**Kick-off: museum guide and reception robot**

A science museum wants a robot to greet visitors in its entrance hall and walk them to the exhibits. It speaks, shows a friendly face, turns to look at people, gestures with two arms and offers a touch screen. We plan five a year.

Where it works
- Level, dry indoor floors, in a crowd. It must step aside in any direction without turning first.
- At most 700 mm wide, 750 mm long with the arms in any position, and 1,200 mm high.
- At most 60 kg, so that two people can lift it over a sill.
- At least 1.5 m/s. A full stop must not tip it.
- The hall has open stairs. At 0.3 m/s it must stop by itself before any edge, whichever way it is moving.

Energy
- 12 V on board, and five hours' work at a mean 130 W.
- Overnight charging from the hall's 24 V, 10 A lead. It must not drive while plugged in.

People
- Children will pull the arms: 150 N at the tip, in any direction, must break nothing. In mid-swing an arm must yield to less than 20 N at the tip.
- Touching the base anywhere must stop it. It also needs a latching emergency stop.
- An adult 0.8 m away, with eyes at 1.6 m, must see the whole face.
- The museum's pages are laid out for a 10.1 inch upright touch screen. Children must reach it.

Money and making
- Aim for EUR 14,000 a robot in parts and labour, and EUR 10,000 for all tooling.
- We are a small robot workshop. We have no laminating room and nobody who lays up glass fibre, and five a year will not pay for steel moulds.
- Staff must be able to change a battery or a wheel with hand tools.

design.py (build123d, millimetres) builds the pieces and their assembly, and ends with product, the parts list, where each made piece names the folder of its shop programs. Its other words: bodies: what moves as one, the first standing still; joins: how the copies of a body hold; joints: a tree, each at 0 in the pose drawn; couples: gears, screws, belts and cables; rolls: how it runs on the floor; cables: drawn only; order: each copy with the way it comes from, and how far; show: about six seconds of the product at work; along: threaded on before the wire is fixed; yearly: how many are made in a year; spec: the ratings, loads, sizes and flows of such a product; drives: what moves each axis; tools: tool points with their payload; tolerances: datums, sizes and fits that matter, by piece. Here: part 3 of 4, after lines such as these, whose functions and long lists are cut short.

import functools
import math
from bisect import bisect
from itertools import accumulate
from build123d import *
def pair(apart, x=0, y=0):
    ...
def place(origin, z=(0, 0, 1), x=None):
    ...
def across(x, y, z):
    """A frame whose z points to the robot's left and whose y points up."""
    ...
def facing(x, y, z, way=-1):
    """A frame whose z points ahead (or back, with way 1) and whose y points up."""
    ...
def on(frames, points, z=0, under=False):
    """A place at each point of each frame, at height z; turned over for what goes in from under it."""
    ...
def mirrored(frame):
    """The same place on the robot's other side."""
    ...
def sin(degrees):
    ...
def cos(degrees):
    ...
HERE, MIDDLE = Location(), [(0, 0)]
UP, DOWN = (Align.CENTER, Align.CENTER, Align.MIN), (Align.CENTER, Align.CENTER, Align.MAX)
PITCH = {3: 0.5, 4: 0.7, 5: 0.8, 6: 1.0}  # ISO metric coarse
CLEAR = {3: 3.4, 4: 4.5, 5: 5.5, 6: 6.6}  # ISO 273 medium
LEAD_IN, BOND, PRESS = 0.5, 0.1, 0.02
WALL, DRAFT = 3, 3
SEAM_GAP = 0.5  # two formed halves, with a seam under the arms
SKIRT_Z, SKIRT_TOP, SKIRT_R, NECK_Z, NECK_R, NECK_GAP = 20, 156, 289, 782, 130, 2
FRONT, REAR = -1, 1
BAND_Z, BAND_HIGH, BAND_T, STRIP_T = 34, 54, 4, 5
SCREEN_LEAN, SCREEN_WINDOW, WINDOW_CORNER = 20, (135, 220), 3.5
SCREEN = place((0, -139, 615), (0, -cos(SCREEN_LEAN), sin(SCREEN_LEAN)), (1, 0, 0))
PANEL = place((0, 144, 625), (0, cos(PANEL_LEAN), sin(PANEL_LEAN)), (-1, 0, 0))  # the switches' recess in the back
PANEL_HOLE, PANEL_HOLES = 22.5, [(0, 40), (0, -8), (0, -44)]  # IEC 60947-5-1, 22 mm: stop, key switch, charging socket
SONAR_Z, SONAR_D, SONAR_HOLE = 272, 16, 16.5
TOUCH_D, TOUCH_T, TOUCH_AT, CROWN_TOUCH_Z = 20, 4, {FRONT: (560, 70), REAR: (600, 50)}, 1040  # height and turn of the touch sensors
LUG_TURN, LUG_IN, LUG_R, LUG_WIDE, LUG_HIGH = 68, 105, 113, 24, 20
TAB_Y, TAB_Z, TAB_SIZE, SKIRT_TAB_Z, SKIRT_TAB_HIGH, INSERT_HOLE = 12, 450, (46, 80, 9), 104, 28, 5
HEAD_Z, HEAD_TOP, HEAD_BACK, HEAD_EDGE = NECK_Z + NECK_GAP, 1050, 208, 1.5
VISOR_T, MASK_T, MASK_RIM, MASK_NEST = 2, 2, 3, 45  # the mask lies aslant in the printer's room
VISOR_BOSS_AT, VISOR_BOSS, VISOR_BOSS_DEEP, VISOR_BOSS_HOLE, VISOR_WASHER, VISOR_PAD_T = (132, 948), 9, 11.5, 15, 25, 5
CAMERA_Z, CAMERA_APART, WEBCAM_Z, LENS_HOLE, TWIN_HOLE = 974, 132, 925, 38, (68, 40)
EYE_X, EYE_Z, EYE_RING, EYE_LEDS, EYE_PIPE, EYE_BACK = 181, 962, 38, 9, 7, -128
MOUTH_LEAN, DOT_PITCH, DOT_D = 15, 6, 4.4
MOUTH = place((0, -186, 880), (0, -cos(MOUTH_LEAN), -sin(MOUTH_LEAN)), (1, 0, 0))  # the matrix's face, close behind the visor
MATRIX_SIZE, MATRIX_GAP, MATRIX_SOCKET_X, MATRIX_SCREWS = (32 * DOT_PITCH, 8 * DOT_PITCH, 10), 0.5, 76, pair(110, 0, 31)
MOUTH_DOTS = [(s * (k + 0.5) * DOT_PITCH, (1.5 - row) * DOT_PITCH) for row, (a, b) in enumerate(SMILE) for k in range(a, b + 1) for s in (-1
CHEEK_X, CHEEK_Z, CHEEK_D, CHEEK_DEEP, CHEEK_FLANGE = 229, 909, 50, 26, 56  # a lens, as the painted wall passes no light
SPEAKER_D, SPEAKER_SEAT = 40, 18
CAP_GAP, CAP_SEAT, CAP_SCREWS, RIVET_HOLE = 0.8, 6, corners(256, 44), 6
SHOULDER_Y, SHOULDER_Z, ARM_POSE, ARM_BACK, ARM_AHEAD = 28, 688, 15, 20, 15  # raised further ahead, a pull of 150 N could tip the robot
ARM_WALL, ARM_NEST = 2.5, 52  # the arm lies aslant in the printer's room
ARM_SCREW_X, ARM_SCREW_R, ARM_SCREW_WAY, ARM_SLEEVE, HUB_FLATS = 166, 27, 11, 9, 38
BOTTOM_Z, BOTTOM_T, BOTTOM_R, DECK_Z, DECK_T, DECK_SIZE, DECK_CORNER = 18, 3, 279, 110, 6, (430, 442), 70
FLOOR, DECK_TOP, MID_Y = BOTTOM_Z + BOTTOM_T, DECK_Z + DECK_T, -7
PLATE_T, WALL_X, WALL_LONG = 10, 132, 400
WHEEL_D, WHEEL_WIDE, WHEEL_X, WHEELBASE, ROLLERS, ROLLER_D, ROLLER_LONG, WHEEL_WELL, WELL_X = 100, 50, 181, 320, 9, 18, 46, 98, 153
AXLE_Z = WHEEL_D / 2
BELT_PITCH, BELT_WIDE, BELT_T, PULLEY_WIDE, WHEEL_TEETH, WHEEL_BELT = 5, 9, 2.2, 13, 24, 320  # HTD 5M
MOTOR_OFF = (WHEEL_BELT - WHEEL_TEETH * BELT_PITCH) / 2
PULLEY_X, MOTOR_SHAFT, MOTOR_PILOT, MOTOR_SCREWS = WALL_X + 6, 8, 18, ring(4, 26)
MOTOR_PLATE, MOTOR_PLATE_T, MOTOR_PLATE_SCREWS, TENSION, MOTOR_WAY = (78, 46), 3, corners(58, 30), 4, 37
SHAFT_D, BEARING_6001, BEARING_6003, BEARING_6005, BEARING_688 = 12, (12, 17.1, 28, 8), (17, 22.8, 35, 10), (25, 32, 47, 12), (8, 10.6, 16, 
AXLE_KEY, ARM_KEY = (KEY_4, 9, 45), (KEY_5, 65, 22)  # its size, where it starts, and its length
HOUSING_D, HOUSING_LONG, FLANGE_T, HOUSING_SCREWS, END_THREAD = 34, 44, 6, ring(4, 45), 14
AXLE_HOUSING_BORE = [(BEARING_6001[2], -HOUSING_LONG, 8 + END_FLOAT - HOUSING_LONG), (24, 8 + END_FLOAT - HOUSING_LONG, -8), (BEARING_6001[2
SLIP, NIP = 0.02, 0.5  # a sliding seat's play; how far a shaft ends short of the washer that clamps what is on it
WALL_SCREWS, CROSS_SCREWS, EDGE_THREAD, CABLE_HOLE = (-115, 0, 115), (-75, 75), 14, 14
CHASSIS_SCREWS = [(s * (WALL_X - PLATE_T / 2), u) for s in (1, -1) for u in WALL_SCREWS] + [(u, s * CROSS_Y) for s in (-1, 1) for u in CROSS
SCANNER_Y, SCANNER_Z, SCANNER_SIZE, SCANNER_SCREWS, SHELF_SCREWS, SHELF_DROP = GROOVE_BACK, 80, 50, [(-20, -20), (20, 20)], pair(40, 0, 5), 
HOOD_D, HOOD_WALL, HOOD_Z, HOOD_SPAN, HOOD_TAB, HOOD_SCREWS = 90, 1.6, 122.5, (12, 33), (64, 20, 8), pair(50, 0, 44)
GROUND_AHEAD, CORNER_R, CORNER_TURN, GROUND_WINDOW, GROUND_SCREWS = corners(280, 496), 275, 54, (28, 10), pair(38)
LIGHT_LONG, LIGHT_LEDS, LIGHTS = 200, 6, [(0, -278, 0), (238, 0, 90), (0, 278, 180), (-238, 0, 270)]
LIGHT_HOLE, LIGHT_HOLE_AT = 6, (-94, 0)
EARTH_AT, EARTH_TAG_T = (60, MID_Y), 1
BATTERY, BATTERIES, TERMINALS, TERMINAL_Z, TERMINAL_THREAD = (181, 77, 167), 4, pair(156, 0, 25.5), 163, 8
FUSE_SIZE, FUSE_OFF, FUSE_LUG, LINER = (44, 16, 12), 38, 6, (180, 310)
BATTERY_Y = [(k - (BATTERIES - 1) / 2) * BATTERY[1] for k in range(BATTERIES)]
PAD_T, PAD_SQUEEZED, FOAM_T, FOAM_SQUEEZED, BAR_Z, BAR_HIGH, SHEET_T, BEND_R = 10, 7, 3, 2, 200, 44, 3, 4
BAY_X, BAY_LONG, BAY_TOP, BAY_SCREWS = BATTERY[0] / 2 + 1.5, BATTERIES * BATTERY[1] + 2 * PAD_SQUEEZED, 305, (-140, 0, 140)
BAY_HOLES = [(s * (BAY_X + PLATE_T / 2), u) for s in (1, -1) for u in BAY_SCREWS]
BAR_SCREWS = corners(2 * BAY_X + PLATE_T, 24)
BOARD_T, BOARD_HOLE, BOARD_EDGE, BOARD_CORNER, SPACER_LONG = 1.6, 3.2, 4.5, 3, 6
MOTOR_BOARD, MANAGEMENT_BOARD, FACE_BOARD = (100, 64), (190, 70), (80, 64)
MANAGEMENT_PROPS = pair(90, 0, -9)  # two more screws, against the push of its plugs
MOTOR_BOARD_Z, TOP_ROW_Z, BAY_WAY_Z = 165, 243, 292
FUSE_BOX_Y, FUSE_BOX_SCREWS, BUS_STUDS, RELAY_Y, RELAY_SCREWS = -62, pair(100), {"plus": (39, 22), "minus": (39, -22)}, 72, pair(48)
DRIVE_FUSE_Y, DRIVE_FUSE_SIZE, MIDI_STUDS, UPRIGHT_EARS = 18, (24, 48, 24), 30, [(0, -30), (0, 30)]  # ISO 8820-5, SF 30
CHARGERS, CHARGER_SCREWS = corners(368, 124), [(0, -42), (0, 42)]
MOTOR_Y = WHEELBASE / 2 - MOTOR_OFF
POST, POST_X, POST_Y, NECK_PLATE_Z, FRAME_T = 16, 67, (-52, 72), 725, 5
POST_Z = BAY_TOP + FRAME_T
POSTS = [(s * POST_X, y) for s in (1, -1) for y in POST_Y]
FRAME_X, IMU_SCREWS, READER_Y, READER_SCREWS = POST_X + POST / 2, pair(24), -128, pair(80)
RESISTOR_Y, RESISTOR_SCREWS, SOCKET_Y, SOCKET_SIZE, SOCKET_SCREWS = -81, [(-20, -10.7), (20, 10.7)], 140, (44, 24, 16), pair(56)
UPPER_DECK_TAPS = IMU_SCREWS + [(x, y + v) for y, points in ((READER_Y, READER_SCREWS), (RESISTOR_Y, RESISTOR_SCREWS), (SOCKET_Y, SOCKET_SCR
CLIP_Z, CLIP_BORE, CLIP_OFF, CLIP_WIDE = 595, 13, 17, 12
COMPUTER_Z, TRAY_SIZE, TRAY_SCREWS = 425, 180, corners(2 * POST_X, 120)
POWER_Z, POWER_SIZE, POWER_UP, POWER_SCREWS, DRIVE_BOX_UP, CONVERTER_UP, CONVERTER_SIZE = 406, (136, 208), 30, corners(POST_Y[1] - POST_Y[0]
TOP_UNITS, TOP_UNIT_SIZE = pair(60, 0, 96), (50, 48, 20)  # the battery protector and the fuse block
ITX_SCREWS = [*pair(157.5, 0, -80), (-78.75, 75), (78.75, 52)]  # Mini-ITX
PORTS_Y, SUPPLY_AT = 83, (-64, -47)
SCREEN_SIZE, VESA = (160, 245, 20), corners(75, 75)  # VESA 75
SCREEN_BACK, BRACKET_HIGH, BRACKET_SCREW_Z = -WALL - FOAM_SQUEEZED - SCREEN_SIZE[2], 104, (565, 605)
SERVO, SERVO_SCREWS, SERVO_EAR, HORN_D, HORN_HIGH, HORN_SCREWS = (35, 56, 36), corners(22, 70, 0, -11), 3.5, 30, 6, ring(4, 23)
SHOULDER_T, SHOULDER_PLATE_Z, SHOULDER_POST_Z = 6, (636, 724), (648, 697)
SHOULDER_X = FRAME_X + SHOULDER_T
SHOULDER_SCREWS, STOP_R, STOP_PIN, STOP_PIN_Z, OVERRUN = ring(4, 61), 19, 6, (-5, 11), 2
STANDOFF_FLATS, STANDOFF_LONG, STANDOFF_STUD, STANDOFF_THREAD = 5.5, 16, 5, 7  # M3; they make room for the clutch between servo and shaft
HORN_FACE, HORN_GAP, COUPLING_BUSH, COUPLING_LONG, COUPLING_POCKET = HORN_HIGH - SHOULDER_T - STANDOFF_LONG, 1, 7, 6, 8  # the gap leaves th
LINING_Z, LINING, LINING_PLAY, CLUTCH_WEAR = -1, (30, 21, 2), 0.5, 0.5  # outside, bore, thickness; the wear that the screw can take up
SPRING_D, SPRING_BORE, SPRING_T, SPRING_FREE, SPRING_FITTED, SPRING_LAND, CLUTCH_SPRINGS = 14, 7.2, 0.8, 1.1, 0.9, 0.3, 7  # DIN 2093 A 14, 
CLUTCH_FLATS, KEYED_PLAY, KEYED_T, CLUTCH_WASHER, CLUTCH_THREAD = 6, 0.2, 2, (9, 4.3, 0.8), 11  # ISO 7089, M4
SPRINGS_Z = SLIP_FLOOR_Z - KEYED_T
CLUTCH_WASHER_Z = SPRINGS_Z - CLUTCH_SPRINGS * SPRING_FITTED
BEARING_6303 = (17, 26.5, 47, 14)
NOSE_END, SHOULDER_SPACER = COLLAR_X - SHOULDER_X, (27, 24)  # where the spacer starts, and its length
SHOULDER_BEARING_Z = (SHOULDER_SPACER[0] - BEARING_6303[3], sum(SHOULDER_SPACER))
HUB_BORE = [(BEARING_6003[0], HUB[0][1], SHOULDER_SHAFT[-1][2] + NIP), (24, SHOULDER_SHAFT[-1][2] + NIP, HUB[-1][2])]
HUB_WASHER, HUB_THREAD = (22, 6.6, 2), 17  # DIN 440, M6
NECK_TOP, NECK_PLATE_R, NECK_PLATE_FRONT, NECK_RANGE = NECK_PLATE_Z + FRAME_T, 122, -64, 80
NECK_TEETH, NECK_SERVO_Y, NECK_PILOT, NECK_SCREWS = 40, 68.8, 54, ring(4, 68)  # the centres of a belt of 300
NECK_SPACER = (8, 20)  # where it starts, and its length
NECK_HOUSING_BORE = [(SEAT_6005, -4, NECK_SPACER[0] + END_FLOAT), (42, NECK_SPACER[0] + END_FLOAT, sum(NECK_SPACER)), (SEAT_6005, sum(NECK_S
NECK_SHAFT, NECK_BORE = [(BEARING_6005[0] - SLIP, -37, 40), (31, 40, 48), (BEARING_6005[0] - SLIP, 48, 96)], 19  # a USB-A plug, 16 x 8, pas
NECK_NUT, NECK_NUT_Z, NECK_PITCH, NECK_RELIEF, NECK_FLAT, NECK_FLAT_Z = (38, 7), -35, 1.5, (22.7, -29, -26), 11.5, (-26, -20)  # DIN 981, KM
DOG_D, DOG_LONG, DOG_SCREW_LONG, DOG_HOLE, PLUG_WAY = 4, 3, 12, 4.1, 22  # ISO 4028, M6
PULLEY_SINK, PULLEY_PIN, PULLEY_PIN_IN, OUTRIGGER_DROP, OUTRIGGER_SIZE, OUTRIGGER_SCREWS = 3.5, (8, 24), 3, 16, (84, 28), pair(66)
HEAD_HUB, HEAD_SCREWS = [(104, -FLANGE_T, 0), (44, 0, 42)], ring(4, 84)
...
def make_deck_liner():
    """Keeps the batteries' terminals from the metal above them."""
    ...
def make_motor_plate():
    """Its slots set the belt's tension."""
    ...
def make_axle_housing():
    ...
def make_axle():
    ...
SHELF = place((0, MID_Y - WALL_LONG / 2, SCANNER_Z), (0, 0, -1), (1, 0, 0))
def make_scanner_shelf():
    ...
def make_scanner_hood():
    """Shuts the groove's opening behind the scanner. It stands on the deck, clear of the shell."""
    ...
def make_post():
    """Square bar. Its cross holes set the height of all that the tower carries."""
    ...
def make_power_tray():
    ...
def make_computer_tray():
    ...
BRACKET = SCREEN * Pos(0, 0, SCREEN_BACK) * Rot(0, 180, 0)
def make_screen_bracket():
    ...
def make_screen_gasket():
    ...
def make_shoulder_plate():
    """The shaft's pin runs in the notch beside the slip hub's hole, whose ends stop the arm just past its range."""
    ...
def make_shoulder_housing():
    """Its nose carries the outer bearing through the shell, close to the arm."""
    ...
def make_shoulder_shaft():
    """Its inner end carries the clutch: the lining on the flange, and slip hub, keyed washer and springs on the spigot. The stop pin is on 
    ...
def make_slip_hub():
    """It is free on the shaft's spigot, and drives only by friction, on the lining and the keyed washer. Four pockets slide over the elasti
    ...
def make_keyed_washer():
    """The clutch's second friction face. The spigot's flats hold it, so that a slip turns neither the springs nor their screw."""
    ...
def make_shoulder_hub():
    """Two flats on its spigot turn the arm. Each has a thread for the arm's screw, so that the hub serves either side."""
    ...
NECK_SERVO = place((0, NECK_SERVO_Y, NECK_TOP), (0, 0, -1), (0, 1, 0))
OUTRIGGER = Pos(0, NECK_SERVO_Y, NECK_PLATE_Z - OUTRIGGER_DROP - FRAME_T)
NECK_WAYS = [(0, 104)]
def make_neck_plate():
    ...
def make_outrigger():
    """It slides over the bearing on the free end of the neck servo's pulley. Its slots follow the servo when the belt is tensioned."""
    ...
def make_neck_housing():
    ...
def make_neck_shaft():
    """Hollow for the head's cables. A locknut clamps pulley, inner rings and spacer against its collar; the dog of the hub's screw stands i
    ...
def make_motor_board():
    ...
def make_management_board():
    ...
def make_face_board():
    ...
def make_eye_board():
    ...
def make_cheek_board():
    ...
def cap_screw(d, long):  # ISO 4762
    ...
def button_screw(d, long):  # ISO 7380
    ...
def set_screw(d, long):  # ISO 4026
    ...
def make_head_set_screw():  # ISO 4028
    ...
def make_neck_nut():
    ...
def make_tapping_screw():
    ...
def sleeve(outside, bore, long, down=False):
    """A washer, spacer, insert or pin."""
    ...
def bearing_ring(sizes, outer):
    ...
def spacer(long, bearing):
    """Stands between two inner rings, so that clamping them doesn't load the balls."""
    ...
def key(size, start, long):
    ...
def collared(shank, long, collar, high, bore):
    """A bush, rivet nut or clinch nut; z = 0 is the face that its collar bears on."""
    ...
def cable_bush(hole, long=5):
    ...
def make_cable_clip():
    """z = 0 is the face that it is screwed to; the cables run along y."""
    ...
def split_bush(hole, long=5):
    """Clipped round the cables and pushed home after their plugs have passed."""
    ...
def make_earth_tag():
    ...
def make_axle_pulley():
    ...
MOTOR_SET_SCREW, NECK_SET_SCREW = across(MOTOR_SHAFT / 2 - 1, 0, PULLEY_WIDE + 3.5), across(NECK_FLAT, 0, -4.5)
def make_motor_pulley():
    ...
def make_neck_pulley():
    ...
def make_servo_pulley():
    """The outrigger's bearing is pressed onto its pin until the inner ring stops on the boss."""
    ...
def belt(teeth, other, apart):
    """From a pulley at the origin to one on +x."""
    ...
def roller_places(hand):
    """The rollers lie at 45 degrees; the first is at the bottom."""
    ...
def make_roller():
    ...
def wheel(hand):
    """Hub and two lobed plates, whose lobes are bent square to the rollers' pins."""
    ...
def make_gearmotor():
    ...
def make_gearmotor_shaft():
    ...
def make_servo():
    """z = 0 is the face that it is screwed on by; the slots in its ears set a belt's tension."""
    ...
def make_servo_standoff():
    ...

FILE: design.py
def make_clutch_spring():
    """As fitted, pressed down from its free height; its rim stands on z = 0."""
    inner, outer = SPRING_BORE / 2, SPRING_D / 2
    with BuildPart() as spring:
        with BuildSketch(Plane.XZ):
            Polygon((outer - SPRING_LAND, 0), (outer, 0), (outer, SPRING_T), (inner + SPRING_LAND, SPRING_FITTED), (inner, SPRING_FITTED), (inner, SPRING_FITTED - SPRING_T), align=None)
        revolve(axis=Axis.Z)
    return spring.part


def make_servo_horn():
    with BuildPart() as horn:
        pegs(MIDDLE, HORN_D, -3.5, HORN_HIGH)
        pegs(MIDDLE, 10, -20, 0)
        sunk(on(HERE, HORN_SCREWS, HORN_HIGH), 3, 8.5)
        sunk(on(HERE, MIDDLE, HORN_HIGH), PULLEY_PIN[0] + SLIP, PULLEY_PIN_IN + 1)
    return horn.part


def make_battery():
    with BuildPart() as battery:
        plate(BATTERY[:2], BATTERY[2], 4)
        for x, y in TERMINALS:
            block((26, 27, 12), (x, y, BATTERY[2] - 12), Mode.SUBTRACT)
        pegs(TERMINALS, 12, BATTERY[2] - 12, TERMINAL_Z)
        sunk(on(HERE, TERMINALS, TERMINAL_Z), 5, TERMINAL_THREAD)
    return battery.part


def make_battery_fuse():
    """z = 0 is the terminal that its lug is screwed to."""
    top = BATTERY[2] - TERMINAL_Z
    with BuildPart() as holder:
        pegs(MIDDLE, 12, 0, FUSE_LUG)
        block((FUSE_OFF, 10, FUSE_LUG - top), (-FUSE_OFF / 2, 0, top))
        plate(FUSE_SIZE[:2], FUSE_SIZE[2], 3, (-FUSE_OFF, 0), top)
        holes(MIDDLE, CLEAR[5])
    return holder.part


def make_brake_resistor():
    with BuildPart() as resistor:
        plate((50, 29), 2, 2)
        block((50, 14, 15))
        with Locations((0, 0, 8)):
            Cylinder(1.5, 70, rotation=(0, 90, 0))  # terminals
        holes(RESISTOR_SCREWS, CLEAR[3])
    return resistor.part


def eared(size, screws, d, ear=2):
    """A box with two ears to screw it down by."""
    spread = [max(abs(p[k]) for p in screws) * 2 + 2.5 * d for k in (0, 1)]
    plate(size[:2], size[2], 2)
    plate((spread[0], min(size[1], 24)) if spread[0] > spread[1] else (min(size[0], 24), spread[1]), ear, 2)
    holes(screws, CLEAR[d])


def make_charger():
    with BuildPart() as charger:
        eared((50, 72, 30), CHARGER_SCREWS, 3)
        for x in range(-18, 19, 6):
            block((3, 72, 5), (x, 0, 25), Mode.SUBTRACT)
    return charger.part


def make_fuse_box():
    with BuildPart() as box:
        eared((88, 60, 22), FUSE_BOX_SCREWS, 4)
        for x in range(-35, 36, 14):
            block((5, 19, 10), (x, 0, 22))
        pegs(BUS_STUDS.values(), 9, 22, 28)
        pegs(BUS_STUDS.values(), 5, 28, 34)
    return box.part


def make_drive_fuse():
    """The fuse and the leads' lugs are bolted to two studs under its cover."""
    with BuildPart() as holder:
        eared(DRIVE_FUSE_SIZE, UPRIGHT_EARS, 4)
    return holder.part


def make_battery_protector():
    with BuildPart() as protector:
        eared(TOP_UNIT_SIZE, UPRIGHT_EARS, 4)
    return protector.part


def make_fuse_block():
    with BuildPart() as fuses:
        eared(TOP_UNIT_SIZE, UPRIGHT_EARS, 4)
        for x in range(-14, 15, 14):
            block((5, 19, 10), (x, 0, TOP_UNIT_SIZE[2]))
    return fuses.part


def make_converter():
    with BuildPart() as converter:
        eared(CONVERTER_SIZE, FUSE_BOX_SCREWS, 4)
        for y in range(-4, 17, 5):
            block((CONVERTER_SIZE[0], 2.5, 6), (0, y, CONVERTER_SIZE[2] - 6), Mode.SUBTRACT)
    return converter.part


def shell_plug(play=0, mode=Mode.ADD):
    """It goes in from behind, one way up."""
    wide, deep, high = SOCKET_SIZE
    block((wide - 6 + play, deep, high - 6 + play), (0, deep / 2, 3 - play / 2), mode)
    block((4 + play, deep, 2), (wide / 4, deep / 2, high - 3.5 + play / 2), mode)


def make_shell_socket():
    with BuildPart() as half:
        eared(SOCKET_SIZE, SOCKET_SCREWS, 3)
        shell_plug(0.2, Mode.SUBTRACT)
    return half.part


def make_shell_plug():
    with BuildPart() as half:
        shell_plug()
    return half.part


def make_stop_relay():
    with BuildPart() as relay:
        eared((34, 34, 38), RELAY_SCREWS, 4)
    return relay.part


def make_inertial_sensor():
    with BuildPart() as sensor:
        eared((16, 20, 6), IMU_SCREWS, 3)
    return sensor.part


def make_tag_reader():
    with BuildPart() as reader:
        eared((68, 42, 16), READER_SCREWS, 3)
    return reader.part


def make_touch_sensor():
    """Its foil and adhesive pad, at z = 0, follow the inside of a shell."""
    with BuildPart() as sensor:
        Sphere(NECK_R, align=DOWN)
        Cylinder(TOUCH_D / 2, TOUCH_T, align=DOWN, mode=Mode.INTERSECT)
    return sensor.part


def make_ground_sensor():
    with BuildPart() as sensor:
        eared((30, 13, 14), GROUND_SCREWS, 3)
    return sensor.part


def contact_strip(side):
    """A quarter of the bumper: a switch all along its length, stuck between skirt and band."""
    with BuildPart() as strip:
        add(band(side, 0, STRIP_T))
        split(bisect_by=Plane.YZ.offset(SEAM_GAP))
    return strip.part


def make_floor_light():
    with BuildPart() as strip:
        block((LIGHT_LONG, 10, 0.6), (0, 0, -0.6))
        with Locations((0, 0, -2.2)):
            with GridLocations(LIGHT_LONG / LIGHT_LEDS, 1, LIGHT_LEDS, 1):
                Box(5, 5, 1.6, align=UP)
    return strip.part


def make_laser_scanner():
    with BuildPart() as scanner:
        plate((SCANNER_SIZE, SCANNER_SIZE), 42, 4)
        with Locations((0, 0, 42)):
            Cone(24, 21, 27, align=UP)
        sunk(on(HERE, SCANNER_SCREWS, 0, True), 3, 7)
    return scanner.part


def make_sonar():
    with BuildPart() as sonar:
        pegs(MIDDLE, SONAR_D + 0.3, -12, 0)
        sunk([HERE], SONAR_D - 3, 0.8)
        pegs(MIDDLE, SONAR_D + 3, -12, -WALL - 2 * BOND)  # its shoulder stops inside the shell
        plate((22, 20), -3, 1, z=-12)
    return sonar.part


def make_computer():
    with BuildPart() as computer:
        plate((170, 170), BOARD_T, 2)
        holes(ITX_SCREWS, 4)
        for x in range(-36, 37, 8):
            block((3, 76, 22), (x, -12, BOARD_T))  # cooler
        plate((78, 78), 12, 6, (0, -12), BOARD_T + 22)
        sunk(on(HERE, [(0, -12)], BOARD_T + 34), 72, 3)
        block((130, 22, 28), (0, PORTS_Y - 11, BOARD_T))  # ports
        block((8, 110, 28), (62, -10, BOARD_T))  # memory
        block((14, 54, 24), (SUPPLY_AT[0], SUPPLY_AT[1] + 27, BOARD_T))  # supply
    return computer.part


def make_screen_case():
    with BuildPart() as case:
        plate(SCREEN_SIZE[:2], SCREEN_SIZE[2], 8)
        block((SCREEN_WINDOW[0] + 4, SCREEN_WINDOW[1] + 6, 3), (0, 0, SCREEN_SIZE[2] - 3), Mode.SUBTRACT)
        sunk(on(HERE, VESA, 0, True), 4, 8)
    return case.part


def make_screen_glass():
    with BuildPart() as glass:
        block((SCREEN_WINDOW[0] + 4, SCREEN_WINDOW[1] + 6, 3), (0, 0, SCREEN_SIZE[2] - 3))
    return glass.part


def panel_unit(knob, high, deep):
    """A 22 mm panel device; z = 0 is the panel's face."""
    with BuildPart() as unit:
        pegs(MIDDLE, 22, -14, 0)
        pegs(MIDDLE, 19, -deep, 0)
        pegs(MIDDLE, 29, 0, 3)
        pegs(MIDDLE, 18, 0, high / 2)
        pegs(MIDDLE, knob, high / 2, high)
        fillet(unit.faces().sort_by(Axis.Z)[-1].edges(), high / 4)
    return unit.part


def make_panel_nut():
    with BuildPart() as nut:
        with BuildSketch():
            RegularPolygon(13, 6, major_radius=False)
            Circle(11, mode=Mode.SUBTRACT)
        extrude(amount=4)
    return nut.part


def make_depth_camera():
    with BuildPart() as camera:
        with BuildSketch():
            SlotOverall(180, 35)
        extrude(amount=50)
        pegs(pair(CAMERA_APART), 26, 50, 61)
        pegs(pair(28), 22, 50, 63)
        sunk(on(HERE, pair(CAMERA_APART), 61) + on(HERE, pair(28), 63), 15, 3)
        sunk(on(HERE, [(x, 0) for x, _ in CAMERA_SCREWS], 0, True), 3, 7)
    return camera.part


def make_webcam():
    with BuildPart() as camera:
        plate((46, 32), 2)
        pegs(MIDDLE, 28, 0, 45)
        sunk(on(HERE, MIDDLE, 45), 20, 2)
        sunk(on(HERE, MIDDLE, 45), 10, 4)
        holes([(x, 0) for x, _ in WEBCAM_SCREWS], CLEAR[3])
    return camera.part


@functools.cache
def make_mouth_dots():
    """The matrix's board with its socket, and the LEDs that are lit for a smile."""
    with BuildPart() as dots:
        block((MATRIX_SIZE[0] - DOT_PITCH, MATRIX_SIZE[1] - 1, 1), (0, 0, -3))
        block((14, 6, MATRIX_SIZE[2] - 3), (MATRIX_SOCKET_X, 0, -MATRIX_SIZE[2]))
        pegs(MOUTH_DOTS, DOT_D, -2, 0.3)
    return dots.part


def make_mouth_matrix():
    with BuildPart() as matrix:
        block(MATRIX_SIZE, (0, 0, -MATRIX_SIZE[2]))
        add(make_mouth_dots(), mode=Mode.SUBTRACT)
        for x, y in MATRIX_SCREWS:
            plate((12, 16), 2, 2, (x, y - 3), -MATRIX_SIZE[2])
        holes(MATRIX_SCREWS, CLEAR[3])
    return matrix.part


def make_speaker():
    with BuildPart() as speaker:
        pegs(MIDDLE, SPEAKER_D, -3, 0)
        with Locations((0, 0, -3)):
            Cone(11, 18, 6, align=DOWN)
        pegs(MIDDLE, 22, -17, -9)
        Cone(6, 17, 4, align=DOWN, mode=Mode.SUBTRACT)
    return speaker.part


# ---------------------------------------------------------------- Where the pieces stand

BASE = Pos(0, MID_Y, 0)
SIDES = [BASE * Rot(0, 0, turn) * across(0, 0, AXLE_Z) for turn in (0, 180)]
WHEELS = ["front left", "rear left", "rear right", "front right"]
AXLES, MOTORS = on(SIDES, pair(WHEELBASE), WALL_X), on(SIDES, pair(2 * MOTOR_Y), WALL_X)
HUBS = on(AXLES, MIDDLE, WHEEL_X - WALL_X)
HANDS = [1, -1, 1, -1]
ENDS = [facing(0, MID_Y + s * WALL_LONG / 2, AXLE_Z, s) for s in (FRONT, REAR)]
BAY_SIDES = [BASE * Rot(0, 0, turn) * across(BAY_X + PLATE_T, 0, 0) for turn in (0, 180)]
BAY_ENDS = [facing(0, MID_Y + s * BAY_LONG / 2, BAR_Z, s) for s in (FRONT, REAR)]
MOTOR_BOARDS = on(BAY_SIDES, pair(2 * MOTOR_Y, 0, MOTOR_BOARD_Z), SPACER_LONG)
MANAGEMENT = BAY_SIDES[1] * Pos(0, TOP_ROW_Z, SPACER_LONG)
FUSE_BOX, DRIVE_FUSE, RELAY = on(BAY_SIDES[0], [(y, TOP_ROW_Z) for y in (FUSE_BOX_Y, DRIVE_FUSE_Y, RELAY_Y)])
POWER = across(FRAME_X, sum(POST_Y) / 2, POWER_Z)
DRIVE_BOX, CONVERTER, PROTECTOR, FUSE_BLOCK = on(POWER, [(0, DRIVE_BOX_UP), (0, CONVERTER_UP), *TOP_UNITS], SHEET_T)
SCANNER, IMU, EARTH = Pos(0, SCANNER_Y, SCANNER_Z), BASE * Pos(0, 0, POST_Z), Pos(*EARTH_AT, FLOOR)
READER, RESISTOR, SOCKET, HOOD = IMU * Pos(0, READER_Y), IMU * Pos(0, RESISTOR_Y), IMU * Pos(0, SOCKET_Y), Pos(0, SCANNER_Y, DECK_TOP)
BUMPERS = [Pos(0, 0, BAND_Z), Pos(0, 0, BAND_Z + BAND_HIGH) * Rot(0, 180, 0)]
CELLS = on(BASE, [(0, y) for y in BATTERY_Y], DECK_TOP)
PLUS_POLES = on(CELLS, TERMINALS[1:], TERMINAL_Z)
TOUCH = on([*(on_body(side, z, s * turn) for side, (z, turn) in TOUCH_AT.items() for s in (-1, 1)), on_head(CROWN_TOUCH_Z, 0)], MIDDLE, -WALL - BOND)
TRAY, CLIP = (facing(x, POST_Y[1] + POST / 2, z, REAR) for x, z in ((0, COMPUTER_Z), (POST_X, CLIP_Z)))
COMPUTER = TRAY * Pos(0, 0, SHEET_T + SPACER_LONG)
SHOULDERS = [place((s * SHOULDER_X, SHOULDER_Y, SHOULDER_Z), (s, 0, 0), (0, s, 0)) for s in (1, -1)]
SWUNG = [place((s * SHOULDER_X, SHOULDER_Y, SHOULDER_Z), (s, 0, 0), (0, -sin(ARM_POSE), -cos(ARM_POSE))) for s in (1, -1)]
ARM = Pos(0, SHOULDER_Y, SHOULDER_Z) * Rot(-ARM_POSE, 0, 0)
NECK = Pos(0, 0, NECK_TOP)
NECK_TURNED = NECK * Rot(0, 0, SET_SCREW_TURN - 90)
NECK_PULLEY = NECK_TURNED * Pos(0, 0, -HORN_HIGH - PULLEY_WIDE)
HEAD = Pos(0, 0, HEAD_Z)
FACE_BOARD_AT = facing(0, UPRIGHT_Y + SHEET_T + SPACER_LONG, FACE_BOARD_Z, REAR)
EYES = [facing(s * EYE_X, EYE_BACK, EYE_Z) for s in (1, -1)]
CHEEKS = on([CHEEK, mirrored(CHEEK)], MIDDLE, -CHEEK_DEEP)
SPEAKERS = on([EAR, mirrored(EAR)], MIDDLE, -SPEAKER_SEAT)
PANEL_UNITS = on(PANEL, PANEL_HOLES)
BAY_BOARD_HOLES = on(MOTOR_BOARDS, board_holes(MOTOR_BOARD)) + on(MANAGEMENT, board_holes(MANAGEMENT_BOARD) + MANAGEMENT_PROPS)
SHEET_BOARD_HOLES = on(COMPUTER, ITX_SCREWS) + on(FACE_BOARD_AT, board_holes(FACE_BOARD))
SHOULDER_SEATS = [place((s * FRAME_X, y, z), (s, 0, 0), (0, 1, 0)) for s in (1, -1) for y in POST_Y for z in SHOULDER_POST_Z]
SHEET_SEATS = [place((s * FRAME_X, POST_Y[0], z), (s, 0, 0), (0, 1, 0)) for s in (1, -1) for z in BRACKET_SCREW_Z] + on(TRAY, TRAY_SCREWS) + [CLIP] + on(POWER, POWER_SCREWS)
LUG_INSERTS = on(SHELL_SCREWS, MIDDLE, -WALL - 0.4) + on(LUGS, [(0, LUG_R)], 0, True)
VISOR_SEATS = on(VISOR_BOSSES, MIDDLE, -VISOR_BOSS_DEEP, True)
WASHER_T = 1.2
AXLE_WASHERS = [p for axle in AXLES for p in on(axle, MIDDLE, -HOUSING_LONG, True) + on(axle, MIDDLE, WHEEL_X + WHEEL_WIDE / 2 - WALL_X)]
HUB_WASHERS = on(SWUNG, MIDDLE, HUB_BORE[0][2])
AXLE_SPACER = (BEARING_6001[3] - HOUSING_LONG, HOUSING_LONG - 2 * BEARING_6001[3])  # where it starts, and its length
AXLE_BEARINGS = [p for axle in AXLES for _, z, _ in AXLE_HOUSING_BORE[::2] for p in on(axle, MIDDLE, z)]
SHOULDER_BEARINGS = [shoulder * Pos(0, 0, z) for shoulder in SHOULDERS for z in SHOULDER_BEARING_Z]
NECK_BEARINGS = [NECK * Pos(0, 0, z) for _, z, _ in NECK_HOUSING_BORE[::2]]
STANDOFFS = on(SHOULDERS, SERVO_SCREWS, -SHOULDER_T, True)
SERVOS = on(SHOULDERS, MIDDLE, HORN_FACE - HORN_HIGH) + [NECK_SERVO]
SPRING_SEATS = [p for shaft in SWUNG for k in range(CLUTCH_SPRINGS) for p in on(shaft, MIDDLE, SPRINGS_Z - (k + k % 2) * SPRING_FITTED, k % 2 == 0)]
CLUTCH_WASHERS = on(SWUNG, MIDDLE, CLUTCH_WASHER_Z, True)
DOG_SCREW = HEAD * HEAD_SET_SCREW * Pos(0, 0, (NECK_SHAFT[-1][0] - HEAD_HUB[1][0]) / 2 + DOG_SCREW_LONG - DOG_LONG)
CLINCH_NUTS = on(HERE, HEAD_SCREWS, UPRIGHT_Z + SHEET_T) + on(HERE, HEAD_PLATE_SCREWS, UPRIGHT_Z)

# Each kind of screw: standard, thread, length, and its places. Shaft, gearhead, horn, arm, pulley and set screws go in with thread lock.
SCREWS = {
    "Housing screw": ("ISO4762", 4, 16, on(AXLES, HOUSING_SCREWS, -PLATE_T - FLANGE_T, True)),
    "Gearhead screw": ("ISO7380", 3, 8, on(MOTORS, MOTOR_SCREWS, MOTOR_PLATE_T)),
    "Motor plate screw": ("ISO4762", 4, 12, on(MOTORS, MOTOR_PLATE_SCREWS, MOTOR_PLATE_T)),
    "Shaft screw, thread lock": ("ISO7380", 5, 12, on(AXLE_WASHERS, MIDDLE, WASHER_T)),
    "Hub screw, thread lock": ("ISO4762", 6, 16, on(HUB_WASHERS, MIDDLE, HUB_WASHER[2])),
    "Pulley set screw": ("ISO4026", 4, 6, [p * Pos(0, 0, 6) for p in [m * Pos(0, 0, PULLEY_X - WALL_X) * MOTOR_SET_SCREW for m in MOTORS] + [NECK_PULLEY * NECK_SET_SCREW]]),
    "Bottom screw": ("ISO7380", 5, 16, on(BASE, CHASSIS_SCREWS, BOTTOM_Z, True)),
    "Deck screw": ("ISO7380", 5, 16, on(BASE, CHASSIS_SCREWS, DECK_TOP)),
    "Panel screw": ("ISO7380", 5, 16, on(BASE, BAY_HOLES, DECK_Z, True)),
    "Upper deck screw": ("ISO7380", 5, 16, on(BASE, BAY_HOLES, POST_Z)),
    "Bar screw": ("ISO7380", 5, 16, on(BAY_ENDS, BAR_SCREWS, FRAME_T)),
    "Terminal screw": ("ISO4762", 5, 12, on(PLUS_POLES, MIDDLE, FUSE_LUG)),
    "Sensor screw": ("ISO7380", 3, 6, on(GROUND_SENSORS, GROUND_SCREWS, 2) + on(IMU, UPPER_DECK_TAPS, 2)),
    "Bracket screw": ("ISO7380", 3, 6, SENSOR_BRACKET_SEATS),
    "Earth screw": ("ISO7380", 3, 5, on(EARTH, MIDDLE, EARTH_TAG_T)),
    "Scanner screw": ("ISO7380", 3, 8, on(SCANNER, SCANNER_SCREWS, -SHEET_T, True)),
    "Hood screw": ("ISO4762", 3, 14, on(HOOD, HOOD_SCREWS, HOOD_TAB[2])),
    "Shelf screw": ("ISO4762", 4, 12, on(ENDS[0], SHELF_SCREWS, SHEET_T)),
    "Board screw": ("ISO4762", 3, 16, on(BAY_BOARD_HOLES, MIDDLE, BOARD_T)),
    "Short board screw": ("ISO4762", 3, 12, on(SHEET_BOARD_HOLES, MIDDLE, BOARD_T)),
    "Charger screw": ("ISO7380", 3, 8, on(on(BASE, CHARGERS, DECK_TOP), CHARGER_SCREWS, 2)),
    "Unit screw": ("ISO7380", 4, 10, on(FUSE_BOX, FUSE_BOX_SCREWS, 2) + on(RELAY, RELAY_SCREWS, 2) + on(DRIVE_FUSE, UPRIGHT_EARS, 2)),
    "Tray unit screw": ("ISO7380", 4, 6, on([DRIVE_BOX, CONVERTER], FUSE_BOX_SCREWS, 2) + on([PROTECTOR, FUSE_BLOCK], UPRIGHT_EARS, 2)),
    "Post screw": ("ISO4762", 5, 20, on(HERE, POSTS, BAY_TOP, True) + on(HERE, POSTS, NECK_TOP)),
    "Shoulder plate screw": ("ISO7380", 5, 16, on(SHOULDER_SEATS, MIDDLE, SHOULDER_T)),
    "Slot screw": ("ISO7380", 5, 12, on(SHEET_SEATS, MIDDLE, SHEET_T)),
    "Screen screw": ("ISO7380", 4, 8, on(BRACKET, VESA, SHEET_T)),
    "Servo screw": ("ISO7380", 3, 8, on(SERVOS, SERVO_SCREWS, -SERVO_EAR, True)),
    "Horn screw": ("ISO7380", 3, 12, on(SWUNG, HORN_SCREWS, HORN_FACE + COUPLING_LONG)),
    "Clutch screw, thread lock": ("ISO7380", 4, 10, on(CLUTCH_WASHERS, MIDDLE, CLUTCH_WASHER[2])),
    "Arm screw": ("ISO4762", 6, 16, [ARM * facing(s * ARM_SCREW_X, ARM_SCREW_R, 0, REAR) for s in (1, -1)]),
    "Servo pulley screw": ("ISO4762", 3, 16, on(NECK_SERVO, HORN_SCREWS, HORN_HIGH + PULLEY_WIDE - PULLEY_SINK)),
    "Outrigger screw": ("ISO4762", 4, 25, on(OUTRIGGER, OUTRIGGER_SCREWS, 0, True)),
    "Shoulder screw": ("ISO4762", 4, 12, on(SHOULDERS, SHOULDER_SCREWS, FLANGE_T)),
    "Flange screw": ("ISO4762", 4, 10, on(NECK, NECK_SCREWS, FLANGE_T)),
    "Lug screw": ("ISO4762", 4, 12, on(LUGS, [(0, LUG_R)], -FRAME_T, True)),
    "Shell screw": ("ISO7380", 4, 10, SHELL_SCREWS),
    "Head screw": ("ISO4762", 4, 20, on(HEAD, HEAD_SCREWS, -FLANGE_T, True)),
    "Head plate screw": ("ISO7380", 4, 10, on(HEAD, HEAD_PLATE_SCREWS, 0, True)),
    "Visor screw": ("ISO4762", 4, 8, on(VISOR_SEATS, MIDDLE, WASHER_T)),
    "Head cap screw": ("ISO7380", 4, 16, on(HATCH, CAP_SCREWS, CAP_GAP + CAP_SEAT)),
    "Carrier screw": ("ISO4762", 3, 20, on(FACE, CARRIER_SCREWS)),
    "Camera screw": ("ISO4762", 3, 10, on(FACE, CAMERA_SCREWS, -CARRIER_T, True)),
}
FACE_SCREWS = on(FACE_SEATS, MIDDLE, 2)


def copies(part, places):
    return [p * part for p in places]


def screws(name):
    standard, d, long, places = SCREWS[name]
    return copies({"ISO4762": cap_screw, "ISO7380": button_screw, "ISO4026": set_screw}[standard](d, long), places)


if __name__ == "__main__":
    assembly = Compound(children=[
        Pos(0, 0, BOTTOM_Z) * make_bottom_plate(),  # Bottom plate-1
        *copies(make_side_wall(), on(SIDES, MIDDLE, WALL_X - PLATE_T)),  # Side wall
        *copies(make_cross_wall(), on(ENDS, MIDDLE, -PLATE_T)),  # Cross wall
        BASE * Pos(0, 0, DECK_Z) * make_deck(),  # Deck-1
        *copies(make_axle_housing(), AXLES),  # Axle housing
        *copies(make_axle(), AXLES),  # Axle
        *copies(bearing_ring(BEARING_6001, True), AXLE_BEARINGS),  # Bearing outer ring
        *copies(bearing_ring(BEARING_6001, False), AXLE_BEARINGS),  # Bearing inner ring
        *copies(spacer(AXLE_SPACER[1], BEARING_6001), on(AXLES, MIDDLE, AXLE_SPACER[0])),  # Axle spacer
        *copies(key(*AXLE_KEY), AXLES),  # Axle key
        *copies(sleeve(15, 5.3, WASHER_T), AXLE_WASHERS),  # Shaft washer
        *copies(make_axle_pulley(), on(AXLES, MIDDLE, PULLEY_X - WALL_X)),  # Axle pulley
        *copies(wheel(1), HUBS[0::2]),  # Right-hand mecanum wheel
        *copies(wheel(-1), HUBS[1::2]),  # Left-hand mecanum wheel
        *copies(make_roller(), [hub * p for hub, hand in zip(HUBS, HANDS) for p in roller_places(hand)]),  # Mecanum roller
        *copies(make_gearmotor(), MOTORS),  # Gearmotor
        *copies(make_gearmotor_shaft(), MOTORS),  # Gearmotor shaft
        *copies(make_motor_plate(), MOTORS),  # Motor plate
        *copies(make_motor_pulley(), on(MOTORS, MIDDLE, PULLEY_X - WALL_X)),  # Motor pulley
        *copies(belt(WHEEL_TEETH, WHEEL_TEETH, MOTOR_OFF), [a * Pos(0, 0, PULLEY_X - WALL_X) * Rot(0, 0, 180 * (k % 2)) for k, a in enumerate(AXLES)]),  # Wheel belt
        *copies(make_sensor_bracket(), SENSOR_BRACKETS),  # Sensor bracket
        *copies(make_ground_sensor(), GROUND_SENSORS),  # Ground sensor
        *copies(make_floor_light(), STRIPS),  # Floor light

        *copies(cable_bush(LIGHT_HOLE, BOTTOM_T - 0.5), on(STRIPS, [LIGHT_HOLE_AT], BOTTOM_T)),  # Light bush
        EARTH * make_earth_tag(),  # Earth tag-1
        SHELF * make_scanner_shelf(),  # Scanner shelf-1
        SCANNER * make_laser_scanner(),  # Laser scanner-1
        HOOD * make_scanner_hood(),  # Scanner hood-1
        *copies(make_battery_panel(), on(BAY_SIDES, MIDDLE, -PLATE_T)),  # Battery panel
        *copies(make_battery(), CELLS),  # Battery
        *copies(make_battery_fuse(), PLUS_POLES),  # Battery fuse
        *copies(make_battery_bar(), BAY_ENDS),  # Battery bar
        *copies(make_battery_pad(), on(BAY_ENDS, MIDDLE, -PAD_T)),  # Battery pad
        *copies(make_charger(), on(BASE, CHARGERS, DECK_TOP)),  # Charger
        *copies(make_motor_board(), MOTOR_BOARDS),  # Motor board
        MANAGEMENT * make_management_board(),  # Management board-1
        *copies(sleeve(6, 3.2, SPACER_LONG), on(BAY_BOARD_HOLES + SHEET_BOARD_HOLES, MIDDLE, -SPACER_LONG)),  # Board spacer
        *copies(make_fuse_box(), [FUSE_BOX, DRIVE_BOX]),  # Fuse box
        DRIVE_FUSE * make_drive_fuse(),  # Drive fuse-1
        RELAY * make_stop_relay(),  # Stop relay-1
        BASE * Pos(0, 0, BAY_TOP) * make_upper_deck(),  # Upper deck-1
        BASE * Pos(0, 0, BAY_TOP - FOAM_T) * make_deck_liner(),  # Deck liner-1
        RESISTOR * make_brake_resistor(),  # Brake resistor-1
        IMU * make_inertial_sensor(),  # Inertial sensor-1
        READER * make_tag_reader(),  # RFID reader-1
        *copies(make_post(), on(HERE, POSTS, POST_Z)),  # Post
        SOCKET * make_shell_socket(),  # Shell socket-1
        SOCKET * make_shell_plug(),  # Shell plug-1
        POWER * make_power_tray(),  # Power tray-1
        CONVERTER * make_converter(),  # Converter-1
        PROTECTOR * make_battery_protector(),  # Battery protector-1
        FUSE_BLOCK * make_fuse_block(),  # Fuse block-1
        CLIP * make_cable_clip(),  # Cable clip-1
        TRAY * make_computer_tray(),  # Computer tray-1
        COMPUTER * make_computer(),  # Computer-1
        BRACKET * make_screen_bracket(),  # Screen bracket-1
        SCREEN * Pos(0, 0, SCREEN_BACK) * make_screen_case(),  # Screen-1
        SCREEN * Pos(0, 0, SCREEN_BACK) * make_screen_glass(),  # Screen glass-1
        SCREEN * Pos(0, 0, -WALL - FOAM_SQUEEZED) * make_screen_gasket(),  # Screen gasket-1
        *copies(make_shoulder_plate(), [across(x, SHOULDER_Y, SHOULDER_Z) for x in (FRAME_X, -SHOULDER_X)]),  # Shoulder plate
        *copies(make_servo_standoff(), STANDOFFS),  # Servo standoff
        *copies(make_servo(), SERVOS),  # Servo
        *copies(make_servo_horn(), on(SWUNG, MIDDLE, HORN_FACE - HORN_HIGH) + [NECK_SERVO]),  # Servo horn
        *copies(make_shoulder_housing(), SHOULDERS),  # Shoulder housing
        *copies(make_shoulder_shaft(), SWUNG),  # Shoulder shaft
        *copies(sleeve(*LINING), on(SWUNG, MIDDLE, LINING_Z)),  # Clutch lining
        *copies(make_slip_hub(), SWUNG),  # Slip hub
        *copies(make_keyed_washer(), on(SWUNG, MIDDLE, SPRINGS_Z)),  # Keyed washer
        *copies(make_clutch_spring(), SPRING_SEATS),  # Clutch spring
        *copies(sleeve(*CLUTCH_WASHER), CLUTCH_WASHERS),  # Clutch washer
        *copies(sleeve(COUPLING_BUSH, 3.2, COUPLING_LONG), on(SWUNG, HORN_SCREWS, HORN_FACE)),  # Coupling bush
        *copies(bearing_ring(BEARING_6303, True), SHOULDER_BEARINGS[0::2]),  # Large shoulder bearing outer ring
        *copies(bearing_ring(BEARING_6303, False), SHOULDER_BEARINGS[0::2]),  # Large shoulder bearing inner ring
        *copies(bearing_ring(BEARING_6003, True), SHOULDER_BEARINGS[1::2]),  # Shoulder bearing outer ring
        *copies(bearing_ring(BEARING_6003, False), SHOULDER_BEARINGS[1::2]),  # Shoulder bearing inner ring
        *copies(spacer(SHOULDER_SPACER[1], BEARING_6003), on(SHOULDERS, MIDDLE, SHOULDER_SPACER[0])),  # Shoulder spacer
        *copies(sleeve(STOP_PIN, 0, STOP_PIN_Z[1] - STOP_PIN_Z[0]), on(SWUNG, [(STOP_R, 0)], STOP_PIN_Z[0])),  # Shoulder stop pin
        *copies(key(*ARM_KEY), SWUNG),  # Shoulder key
        *copies(make_shoulder_hub(), SWUNG),  # Shoulder hub
        *copies(sleeve(*HUB_WASHER), HUB_WASHERS),  # Hub washer
        ARM * Rot(-ARM_NEST, 0, 0) * make_left_arm(),  # Left arm-1
        ARM * Rot(-ARM_NEST, 0, 0) * make_right_arm(),  # Right arm-1
        *copies(sleeve(ARM_SLEEVE, CLEAR[6], ARM_SCREW_R - HUB_FLATS / 2, True), SCREWS["Arm screw"][3]),  # Arm sleeve
        Pos(0, 0, NECK_PLATE_Z) * make_neck_plate(),  # Neck plate-1
        NECK * make_neck_housing(),  # Neck housing-1
        *copies(bearing_ring(BEARING_6005, True), NECK_BEARINGS),  # Neck bearing outer ring
        *copies(bearing_ring(BEARING_6005, False), NECK_BEARINGS),  # Neck bearing inner ring
        NECK * Pos(0, 0, NECK_SPACER[0]) * spacer(NECK_SPACER[1], BEARING_6005),  # Neck spacer-1
        NECK_TURNED * make_neck_shaft(),  # Neck shaft-1
        NECK * Pos(0, 0, NECK_NUT_Z) * make_neck_nut(),  # Neck nut-1
        *copies(split_bush(NECK_BORE), on(NECK, MIDDLE, NECK_SHAFT[0][1], True) + on(NECK, MIDDLE, NECK_SHAFT[-1][2])),  # Neck bush
        NECK_PULLEY * make_neck_pulley(),  # Neck pulley-1
        NECK_SERVO * Pos(0, 0, HORN_HIGH) * make_servo_pulley(),  # Servo pulley-1
        NECK_SERVO * Pos(0, 0, HORN_HIGH - PULLEY_PIN_IN) * sleeve(PULLEY_PIN[0], 0, PULLEY_PIN[1]),  # Pulley pin-1
        OUTRIGGER * make_outrigger(),  # Outrigger-1
        *copies(sleeve(10, 4.3, OUTRIGGER_DROP), on(OUTRIGGER, OUTRIGGER_SCREWS, FRAME_T)),  # Outrigger spacer
        OUTRIGGER * bearing_ring(BEARING_688, True),  # Pulley bearing outer ring-1
        OUTRIGGER * bearing_ring(BEARING_688, False),  # Pulley bearing inner ring-1
        Pos(NECK_PULLEY.position) * Rot(0, 0, 90) * belt(NECK_TEETH, WHEEL_TEETH, NECK_SERVO_Y),  # Neck belt-1
        Location() * make_front_shell(),  # Front shell-1
        Location() * make_rear_shell(),  # Rear shell-1
        Location() * make_left_scanner_channel(),  # Left scanner channel-1
        Location() * make_right_scanner_channel(),  # Right scanner channel-1
        Pos(0, 0, BAND_Z) * make_front_bumper_band(),  # Front bumper band-1
        Pos(0, 0, BAND_Z) * make_rear_bumper_band(),  # Rear bumper band-1
        *copies(contact_strip(FRONT), BUMPERS),  # Bumper switch
        *copies(contact_strip(REAR), BUMPERS),  # Rear bumper switch
        *copies(make_shell_foot(), FEET),  # Shell foot
        *copies(make_shell_lug(), LUGS),  # Shell lug
        Location() * make_left_seam_tab(),  # Left seam tab-1
        Location() * make_right_seam_tab(),  # Right seam tab-1
        *copies(make_skirt_tab(), [HERE, Pos(0, 0, 2 * SKIRT_TAB_Z) * Rot(0, 180, 0)]),  # Skirt tab
        *copies(sleeve(INSERT_HOLE, 4, 6, True), LUG_INSERTS),  # Lug insert
        Location() * make_left_shoulder_collar(),  # Left shoulder collar-1
        Location() * make_right_shoulder_collar(),  # Right shoulder collar-1
        *copies(make_sonar(), SONARS[FRONT] + SONARS[REAR]),  # Sonar
        *copies(make_touch_sensor(), TOUCH),  # Touch sensor
        PANEL_UNITS[0] * panel_unit(40, 26, 42),  # Stop button-1
        PANEL_UNITS[1] * panel_unit(20, 10, 38),  # Main switch-1
        PANEL_UNITS[2] * panel_unit(24, 6, 26),  # Charging socket-1
        *copies(make_panel_nut(), on(PANEL_UNITS, MIDDLE, -WALL, True)),  # Panel nut
        Location() * make_head_shell(),  # Head shell-1
        Location() * make_head_cap(),  # Head cap-1
        *copies(collared(RIVET_HOLE, 8.5, 9, CAP_GAP, 4), on(HATCH, CAP_SCREWS)),  # Rivet nut
        Location() * make_visor(),  # Visor-1
        Rot(0, -MASK_NEST, 0) * make_visor_mask(),  # Visor mask-1
        *copies(sleeve(INSERT_HOLE, 4, 6, True), VISOR_SEATS),  # Visor insert
        *copies(sleeve(VISOR_WASHER, VISOR_BOSS, VISOR_PAD_T, True), VISOR_SEATS),  # Visor pad
        *copies(sleeve(VISOR_WASHER, 4.3, WASHER_T), VISOR_SEATS),  # Visor washer
        EYES[0] * make_left_eye_light_guide(),  # Left eye light guide-1
        EYES[1] * make_right_eye_light_guide(),  # Right eye light guide-1
        *copies(make_eye_board(), EYES),  # Eye board
        MOUTH * make_mouth_dots(),  # Mouth dots-1
        MOUTH * make_mouth_matrix(),  # Mouth matrix-1
        Location() * make_left_cheek_lens(),  # Left cheek lens-1
        Location() * make_right_cheek_lens(),  # Right cheek lens-1
        *copies(make_cheek_board(), CHEEKS),  # Cheek board
        Location() * make_left_speaker_cup(),  # Left speaker cup-1
        Location() * make_right_speaker_cup(),  # Right speaker cup-1
        *copies(make_speaker(), SPEAKERS),  # Speaker
        HEAD * make_head_hub(),  # Head hub-1
        HEAD * Pos(0, -NECK_STOP_R, -NECK_PIN_LONG) * sleeve(NECK_PIN, 0, NECK_PIN_LONG),  # Head stop pin-1
        DOG_SCREW * make_head_set_screw(),  # Head set screw-1
        Pos(0, 0, HEAD_FLOOR) * make_head_plate(),  # Head plate-1
        Pos(0, UPRIGHT_Y, UPRIGHT_Z) * make_head_bracket(),  # Head bracket-1
        *copies(collared(CLINCH_HOLE, 0.9, 7.9, 2, 4), CLINCH_NUTS),  # Clinch nut
        facing(0, UPRIGHT_Y, WEBCAM_Z) * split_bush(PLUG_WAY),  # Bracket bush-1
        *copies(cable_bush(CABLE_HOLE), on(NECK, NECK_WAYS)),  # Cable bush
        FACE_BOARD_AT * make_face_board(),  # Face board-1
        FACE * make_face_carrier(),  # Face carrier-1
        FACE * Pos(0, CAMERA_Z, 0) * make_depth_camera(),  # Depth camera-1
        facing(0, POST_FACE, WEBCAM_Z) * make_webcam(),  # Webcam-1
        *copies(make_tapping_screw(), FACE_SCREWS),  # Face screw
        *screws("Housing screw"),  # Housing screw
        *screws("Gearhead screw"),  # Gearhead screw
        *screws("Motor plate screw"),  # Motor plate screw
        *screws("Shaft screw, thread lock"),  # Shaft screw, thread lock
        *screws("Hub screw, thread lock"),  # Hub screw, thread lock
        *screws("Pulley set screw"),  # Pulley set screw
        *screws("Bottom screw"),  # Bottom screw
        *screws("Deck screw"),  # Deck screw
        *screws("Panel screw"),  # Panel screw
        *screws("Upper deck screw"),  # Upper deck screw
        *screws("Bar screw"),  # Bar screw
        *screws("Terminal screw"),  # Terminal screw
        *screws("Sensor screw"),  # Sensor screw
        *screws("Bracket screw"),  # Bracket screw
        *screws("Earth screw"),  # Earth screw
        *screws("Scanner screw"),  # Scanner screw
        *screws("Hood screw"),  # Hood screw
        *screws("Shelf screw"),  # Shelf screw
        *screws("Board screw"),  # Board screw
        *screws("Short board screw"),  # Short board screw
        *screws("Charger screw"),  # Charger screw
        *screws("Unit screw"),  # Unit screw
        *screws("Tray unit screw"),  # Tray unit screw
        *screws("Post screw"),  # Post screw
        *screws("Shoulder plate screw"),  # Shoulder plate screw
        *screws("Slot screw"),  # Slot screw
        *screws("Screen screw"),  # Screen screw
        *screws("Servo screw"),  # Servo screw
        *screws("Horn screw"),  # Horn screw
        *screws("Clutch screw, thread lock"),  # Clutch screw, thread lock
        *screws("Arm screw"),  # Arm screw
        *screws("Servo pulley screw"),  # Servo pulley screw
        *screws("Outrigger screw"),  # Outrigger screw
        *screws("Shoulder screw"),  # Shoulder screw
        *screws("Flange screw"),  # Flange screw
        *screws("Lug screw"),  # Lug screw
        *screws("Shell screw"),  # Shell screw
        *screws("Head screw"),  # Head screw
        *screws("Head plate screw"),  # Head plate screw
        *screws("Visor screw"),  # Visor screw
        *screws("Head cap screw"),  # Head cap screw
        *screws("Carrier screw"),  # Carrier screw
        *screws("Camera screw"),  # Camera screw
    ])


# ---------------------------------------------------------------- The product

WHITE, BLACK, BRIGHT, GREY = "gloss white paint", "black plastic", "aluminium", "dark grey plastic"
SHEET, BAR, STEEL, ACETAL = "aluminium 5052-H32", "aluminium 6061-T6", "stainless steel 303", "acetal (POM)"
MADE = {
    "Bottom plate": (SHEET, BRIGHT), "Side wall": (ACETAL, BLACK), "Cross wall": (ACETAL, BLACK), "Deck": ("PVC", GREY), "Battery panel": ("PVC", GREY), "Upper deck": (BAR, BRIGHT),
    "Axle housing": (BAR, BRIGHT), "Axle": (STEEL, "stainless steel"), "Motor plate": (SHEET, BRIGHT), "Scanner shelf": (SHEET, BRIGHT), "Battery bar": (BAR, BRIGHT), "Battery pad": ("foam", "black foam"),
    "Post": (BAR, BRIGHT), "Computer tray": (SHEET, BRIGHT), "Power tray": (SHEET, BRIGHT), "Screen bracket": (SHEET, BRIGHT), "Screen gasket": ("foam", "black foam"),
    "Shoulder plate": (BAR, BRIGHT), "Shoulder housing": (BAR, "black anodised aluminium"), "Shoulder shaft": ("alloy steel 42CrMo4", "blackened steel"),
    "Shoulder hub": ("aluminium 7075-T6", "black paint"), "Outrigger": (BAR, BRIGHT), "Head plate": (SHEET, BRIGHT), "Visor mask": ("PA12", "#0e0e12 plastic"), "Skirt tab": ("PA12", "white plastic"),
    "Neck plate": (BAR, BRIGHT), "Neck housing": (BAR, BRIGHT), "Neck shaft": (STEEL, "stainless steel"), "Head hub": (BAR, BRIGHT), "Head bracket": (SHEET, BRIGHT),
    "Front shell": ("ABS", WHITE), "Rear shell": ("ABS", WHITE), "Head shell": ("PA6", WHITE), "Visor": ("acrylic", "#585860 clear"), "Left arm": ("PA12", WHITE), "Right arm": ("PA12", WHITE),
    "Left scanner channel": ("PA12", WHITE), "Right scanner channel": ("PA12", WHITE), "Front bumper band": ("rubber EPDM", "#3a3b3d rubber"), "Rear bumper band": ("rubber EPDM", "#3a3b3d rubber"),
    "Shell foot": ("PA12", "white plastic"), "Shell lug": ("PA12", "white plastic"), "Left shoulder collar": ("PA12", BLACK), "Right shoulder collar": ("PA12", BLACK),
    "Left eye light guide": ("resin", "#3c64ff plastic"), "Right eye light guide": ("resin", "#3c64ff plastic"),
    "Left cheek lens": ("resin", "#ff96a0 plastic"), "Right cheek lens": ("resin", "#ff96a0 plastic"), "Left speaker cup": ("PA12", BLACK), "Right speaker cup": ("PA12", BLACK), "Face carrier": ("PA12", BLACK),
    "Head cap": ("PA12", WHITE), "Left seam tab": ("PA12", "white plastic"), "Right seam tab": ("PA12", "white plastic"), "Scanner hood": ("PA12", BLACK), "Deck liner": ("foam", "black foam"),
    **{f"{name} board": ("FR4", "green plastic") for name in ("Motor", "Management", "Face", "Eye", "Cheek")}, "Sensor bracket": (SHEET, BRIGHT),
    "Slip hub": (STEEL, "stainless steel"), "Keyed washer": ("phosphor bronze", "bronze"),
}


def thread(d, at, deep, male=False, pitch=None):
    """A bought unit's thread, from a place on its face inward."""
    return {"male": male, "d": d, "pitch": pitch or PITCH[d], "from": list(at.position), "to": list((at * Pos(0, 0, -deep)).position)}


def threads(d, places, deep):
    return [thread(d, p, deep) for p in places]


def unit(name, finish, grams, tapped_holes=None, **more):
    return {"bought": name, "finish": finish, "grams": grams, **({"threads": tapped_holes} if tapped_holes else {}), **more}


GEARMOTOR = "DC motor 15 V 90 W, 35 mm, with 14:1 planetary gearhead and 500 pulse encoder"
BUS_SERVO = "bus servo 12 V 7.6 N m, 202:1, with magnetic encoder"
MECANUM, MONITOR = "mecanum wheel 100 x 50, nine rollers, keyed bore 12", "10.1 inch touch monitor 12 V 6 W, VESA 75"
MATRIX, CONNECTOR = "LED matrix 32 x 8, pitch 6, red, 5 V 2 W", "keyed connector with latch, 16 poles of 15 A"
STRIP = "self-adhesive foam contact strip 54 x 5 with 8k2 end resistor, closes at 20 N"
PANEL_THREAD = [thread(22, HERE, 14, True, 1)]
BOUGHT = {
    "Gearmotor": unit(GEARMOTOR, "#2a2a2c paint", 520, threads(3, on(HERE, MOTOR_SCREWS), 7)), "Gearmotor shaft": unit(GEARMOTOR, "steel", 20),
    "Right-hand mecanum wheel": unit(MECANUM, BRIGHT, 250), "Left-hand mecanum wheel": unit(MECANUM, BRIGHT, 250), "Mecanum roller": unit(MECANUM, "black rubber", 16),
    "Axle pulley": unit("timing pulley HTD 5M, 24 teeth, keyed bore 12", BRIGHT, 38), "Motor pulley": unit("timing pulley HTD 5M, 24 teeth, bore 8", BRIGHT, 42, [thread(4, MOTOR_SET_SCREW * Pos(0, 0, 7), 6)]),
    "Neck pulley": unit("timing pulley HTD 5M, 40 teeth, bore 25", BRIGHT, 105, [thread(4, NECK_SET_SCREW * Pos(0, 0, 7.5), 6.5)]), "Servo pulley": unit("timing pulley HTD 5M, 24 teeth, for a servo horn", BRIGHT, 35),
    "Wheel belt": unit("toothed belt HTD 320-5M-9", "black rubber", 12, material="rubber"), "Neck belt": unit("toothed belt HTD 300-5M-9", "black rubber", 11, material="rubber"),
    "Bearing outer ring": {"bought": "BEARING 6001"}, "Bearing inner ring": {"bought": "BEARING 6001"}, "Neck bearing outer ring": {"bought": "BEARING 6005"}, "Neck bearing inner ring": {"bought": "BEARING 6005"},
    "Axle key": unit("parallel key DIN 6885 A 4x4x45", "steel", 6), "Shoulder key": unit("parallel key DIN 6885 A 5x5x22", "steel", 4), "Shaft washer": unit("washer DIN 9021 M5", "zinc steel", 1.5),
    "Large shoulder bearing outer ring": unit("deep groove ball bearing 6303, 17 x 47 x 14", "steel", 90), "Large shoulder bearing inner ring": unit("deep groove ball bearing 6303, 17 x 47 x 14", "steel", 25),
    "Shoulder bearing outer ring": {"bought": "BEARING 6003"}, "Shoulder bearing inner ring": {"bought": "BEARING 6003"}, "Hub washer": unit("washer DIN 440 M6", "zinc steel", 5.5),
    "Shoulder stop pin": unit("hardened dowel pin ISO 8734 A 6x16", "steel", 3.5), "Head stop pin": {"bought": "ISO2338 10x12"}, "Lug insert": {"bought": "INSERT M4x6"}, "Face screw": {"bought": "TAPPING 2.9x9.5"},
    "Axle spacer": unit("spacer sleeve 12.2 x 16 x 28", "steel", 18), "Shoulder spacer": unit("spacer sleeve 17.2 x 21 x 24", "steel", 21), "Neck spacer": unit("spacer sleeve 25.2 x 29 x 20", "steel", 25),
    "Coupling bush": unit("elastic coupling bush 3.2 x 7 x 6 with a steel sleeve", "black rubber", 0.6), "Outrigger spacer": unit("spacer sleeve 4.3 x 10 x 16", BRIGHT, 2.8),
    "Clutch lining": unit("moulded friction ring for slip hubs, 30 x 21 x 2, friction 0.4 dry on steel", "#4a4038 plastic", 1.4, material="bakelite"), "Clutch washer": {"bought": "ISO7089 M4"},
    "Clutch spring": unit(f"disc spring DIN 2093 A 14, 14 x 7.2 x 0.8, {SPRING_FREE} mm free, 710 N at {SPRING_FITTED} mm", "blackened steel", 0.7, material="spring steel"),
    "Servo standoff": unit("hexagon standoff M3 x 16, male and female, steel", "zinc steel", 3, [thread(3, HERE, STANDOFF_STUD, True), thread(3, Pos(0, 0, STANDOFF_LONG), STANDOFF_THREAD)]),
    "Arm sleeve": unit("knurled compression limiter for M6, 6.6 x 9 x 8", "zinc steel", 1.8),
    "Pulley pin": {"bought": "ISO2338 8x24"}, "Pulley bearing outer ring": {"bought": "BEARING 688"}, "Pulley bearing inner ring": {"bought": "BEARING 688"},
    "Neck nut": unit("locknut DIN 981 KM5, M25 x 1.5, with thread lock", "steel", 28, [thread(BEARING_6005[0], Pos(0, 0, NECK_NUT[1]), NECK_NUT[1], False, NECK_PITCH)]),
    "Head set screw": unit("set screw ISO 4028 M6x12 with dog point", "blackened steel", 1.8, [thread(6, HERE, DOG_SCREW_LONG - DOG_LONG, True)]),
    "Visor insert": {"bought": "INSERT M4x6"}, "Visor pad": unit("rubber washer 9 x 25 x 5", "black rubber", 2.5, material="rubber"), "Visor washer": unit("penny washer 4.3 x 25", "zinc steel", 4.5),
    "Rivet nut": unit("rivet nut M4, flat head", "zinc steel", 1.3, [thread(4, Pos(0, 0, -2.5), 6)]), "Clinch nut": {"bought": "CLINCH M4"},
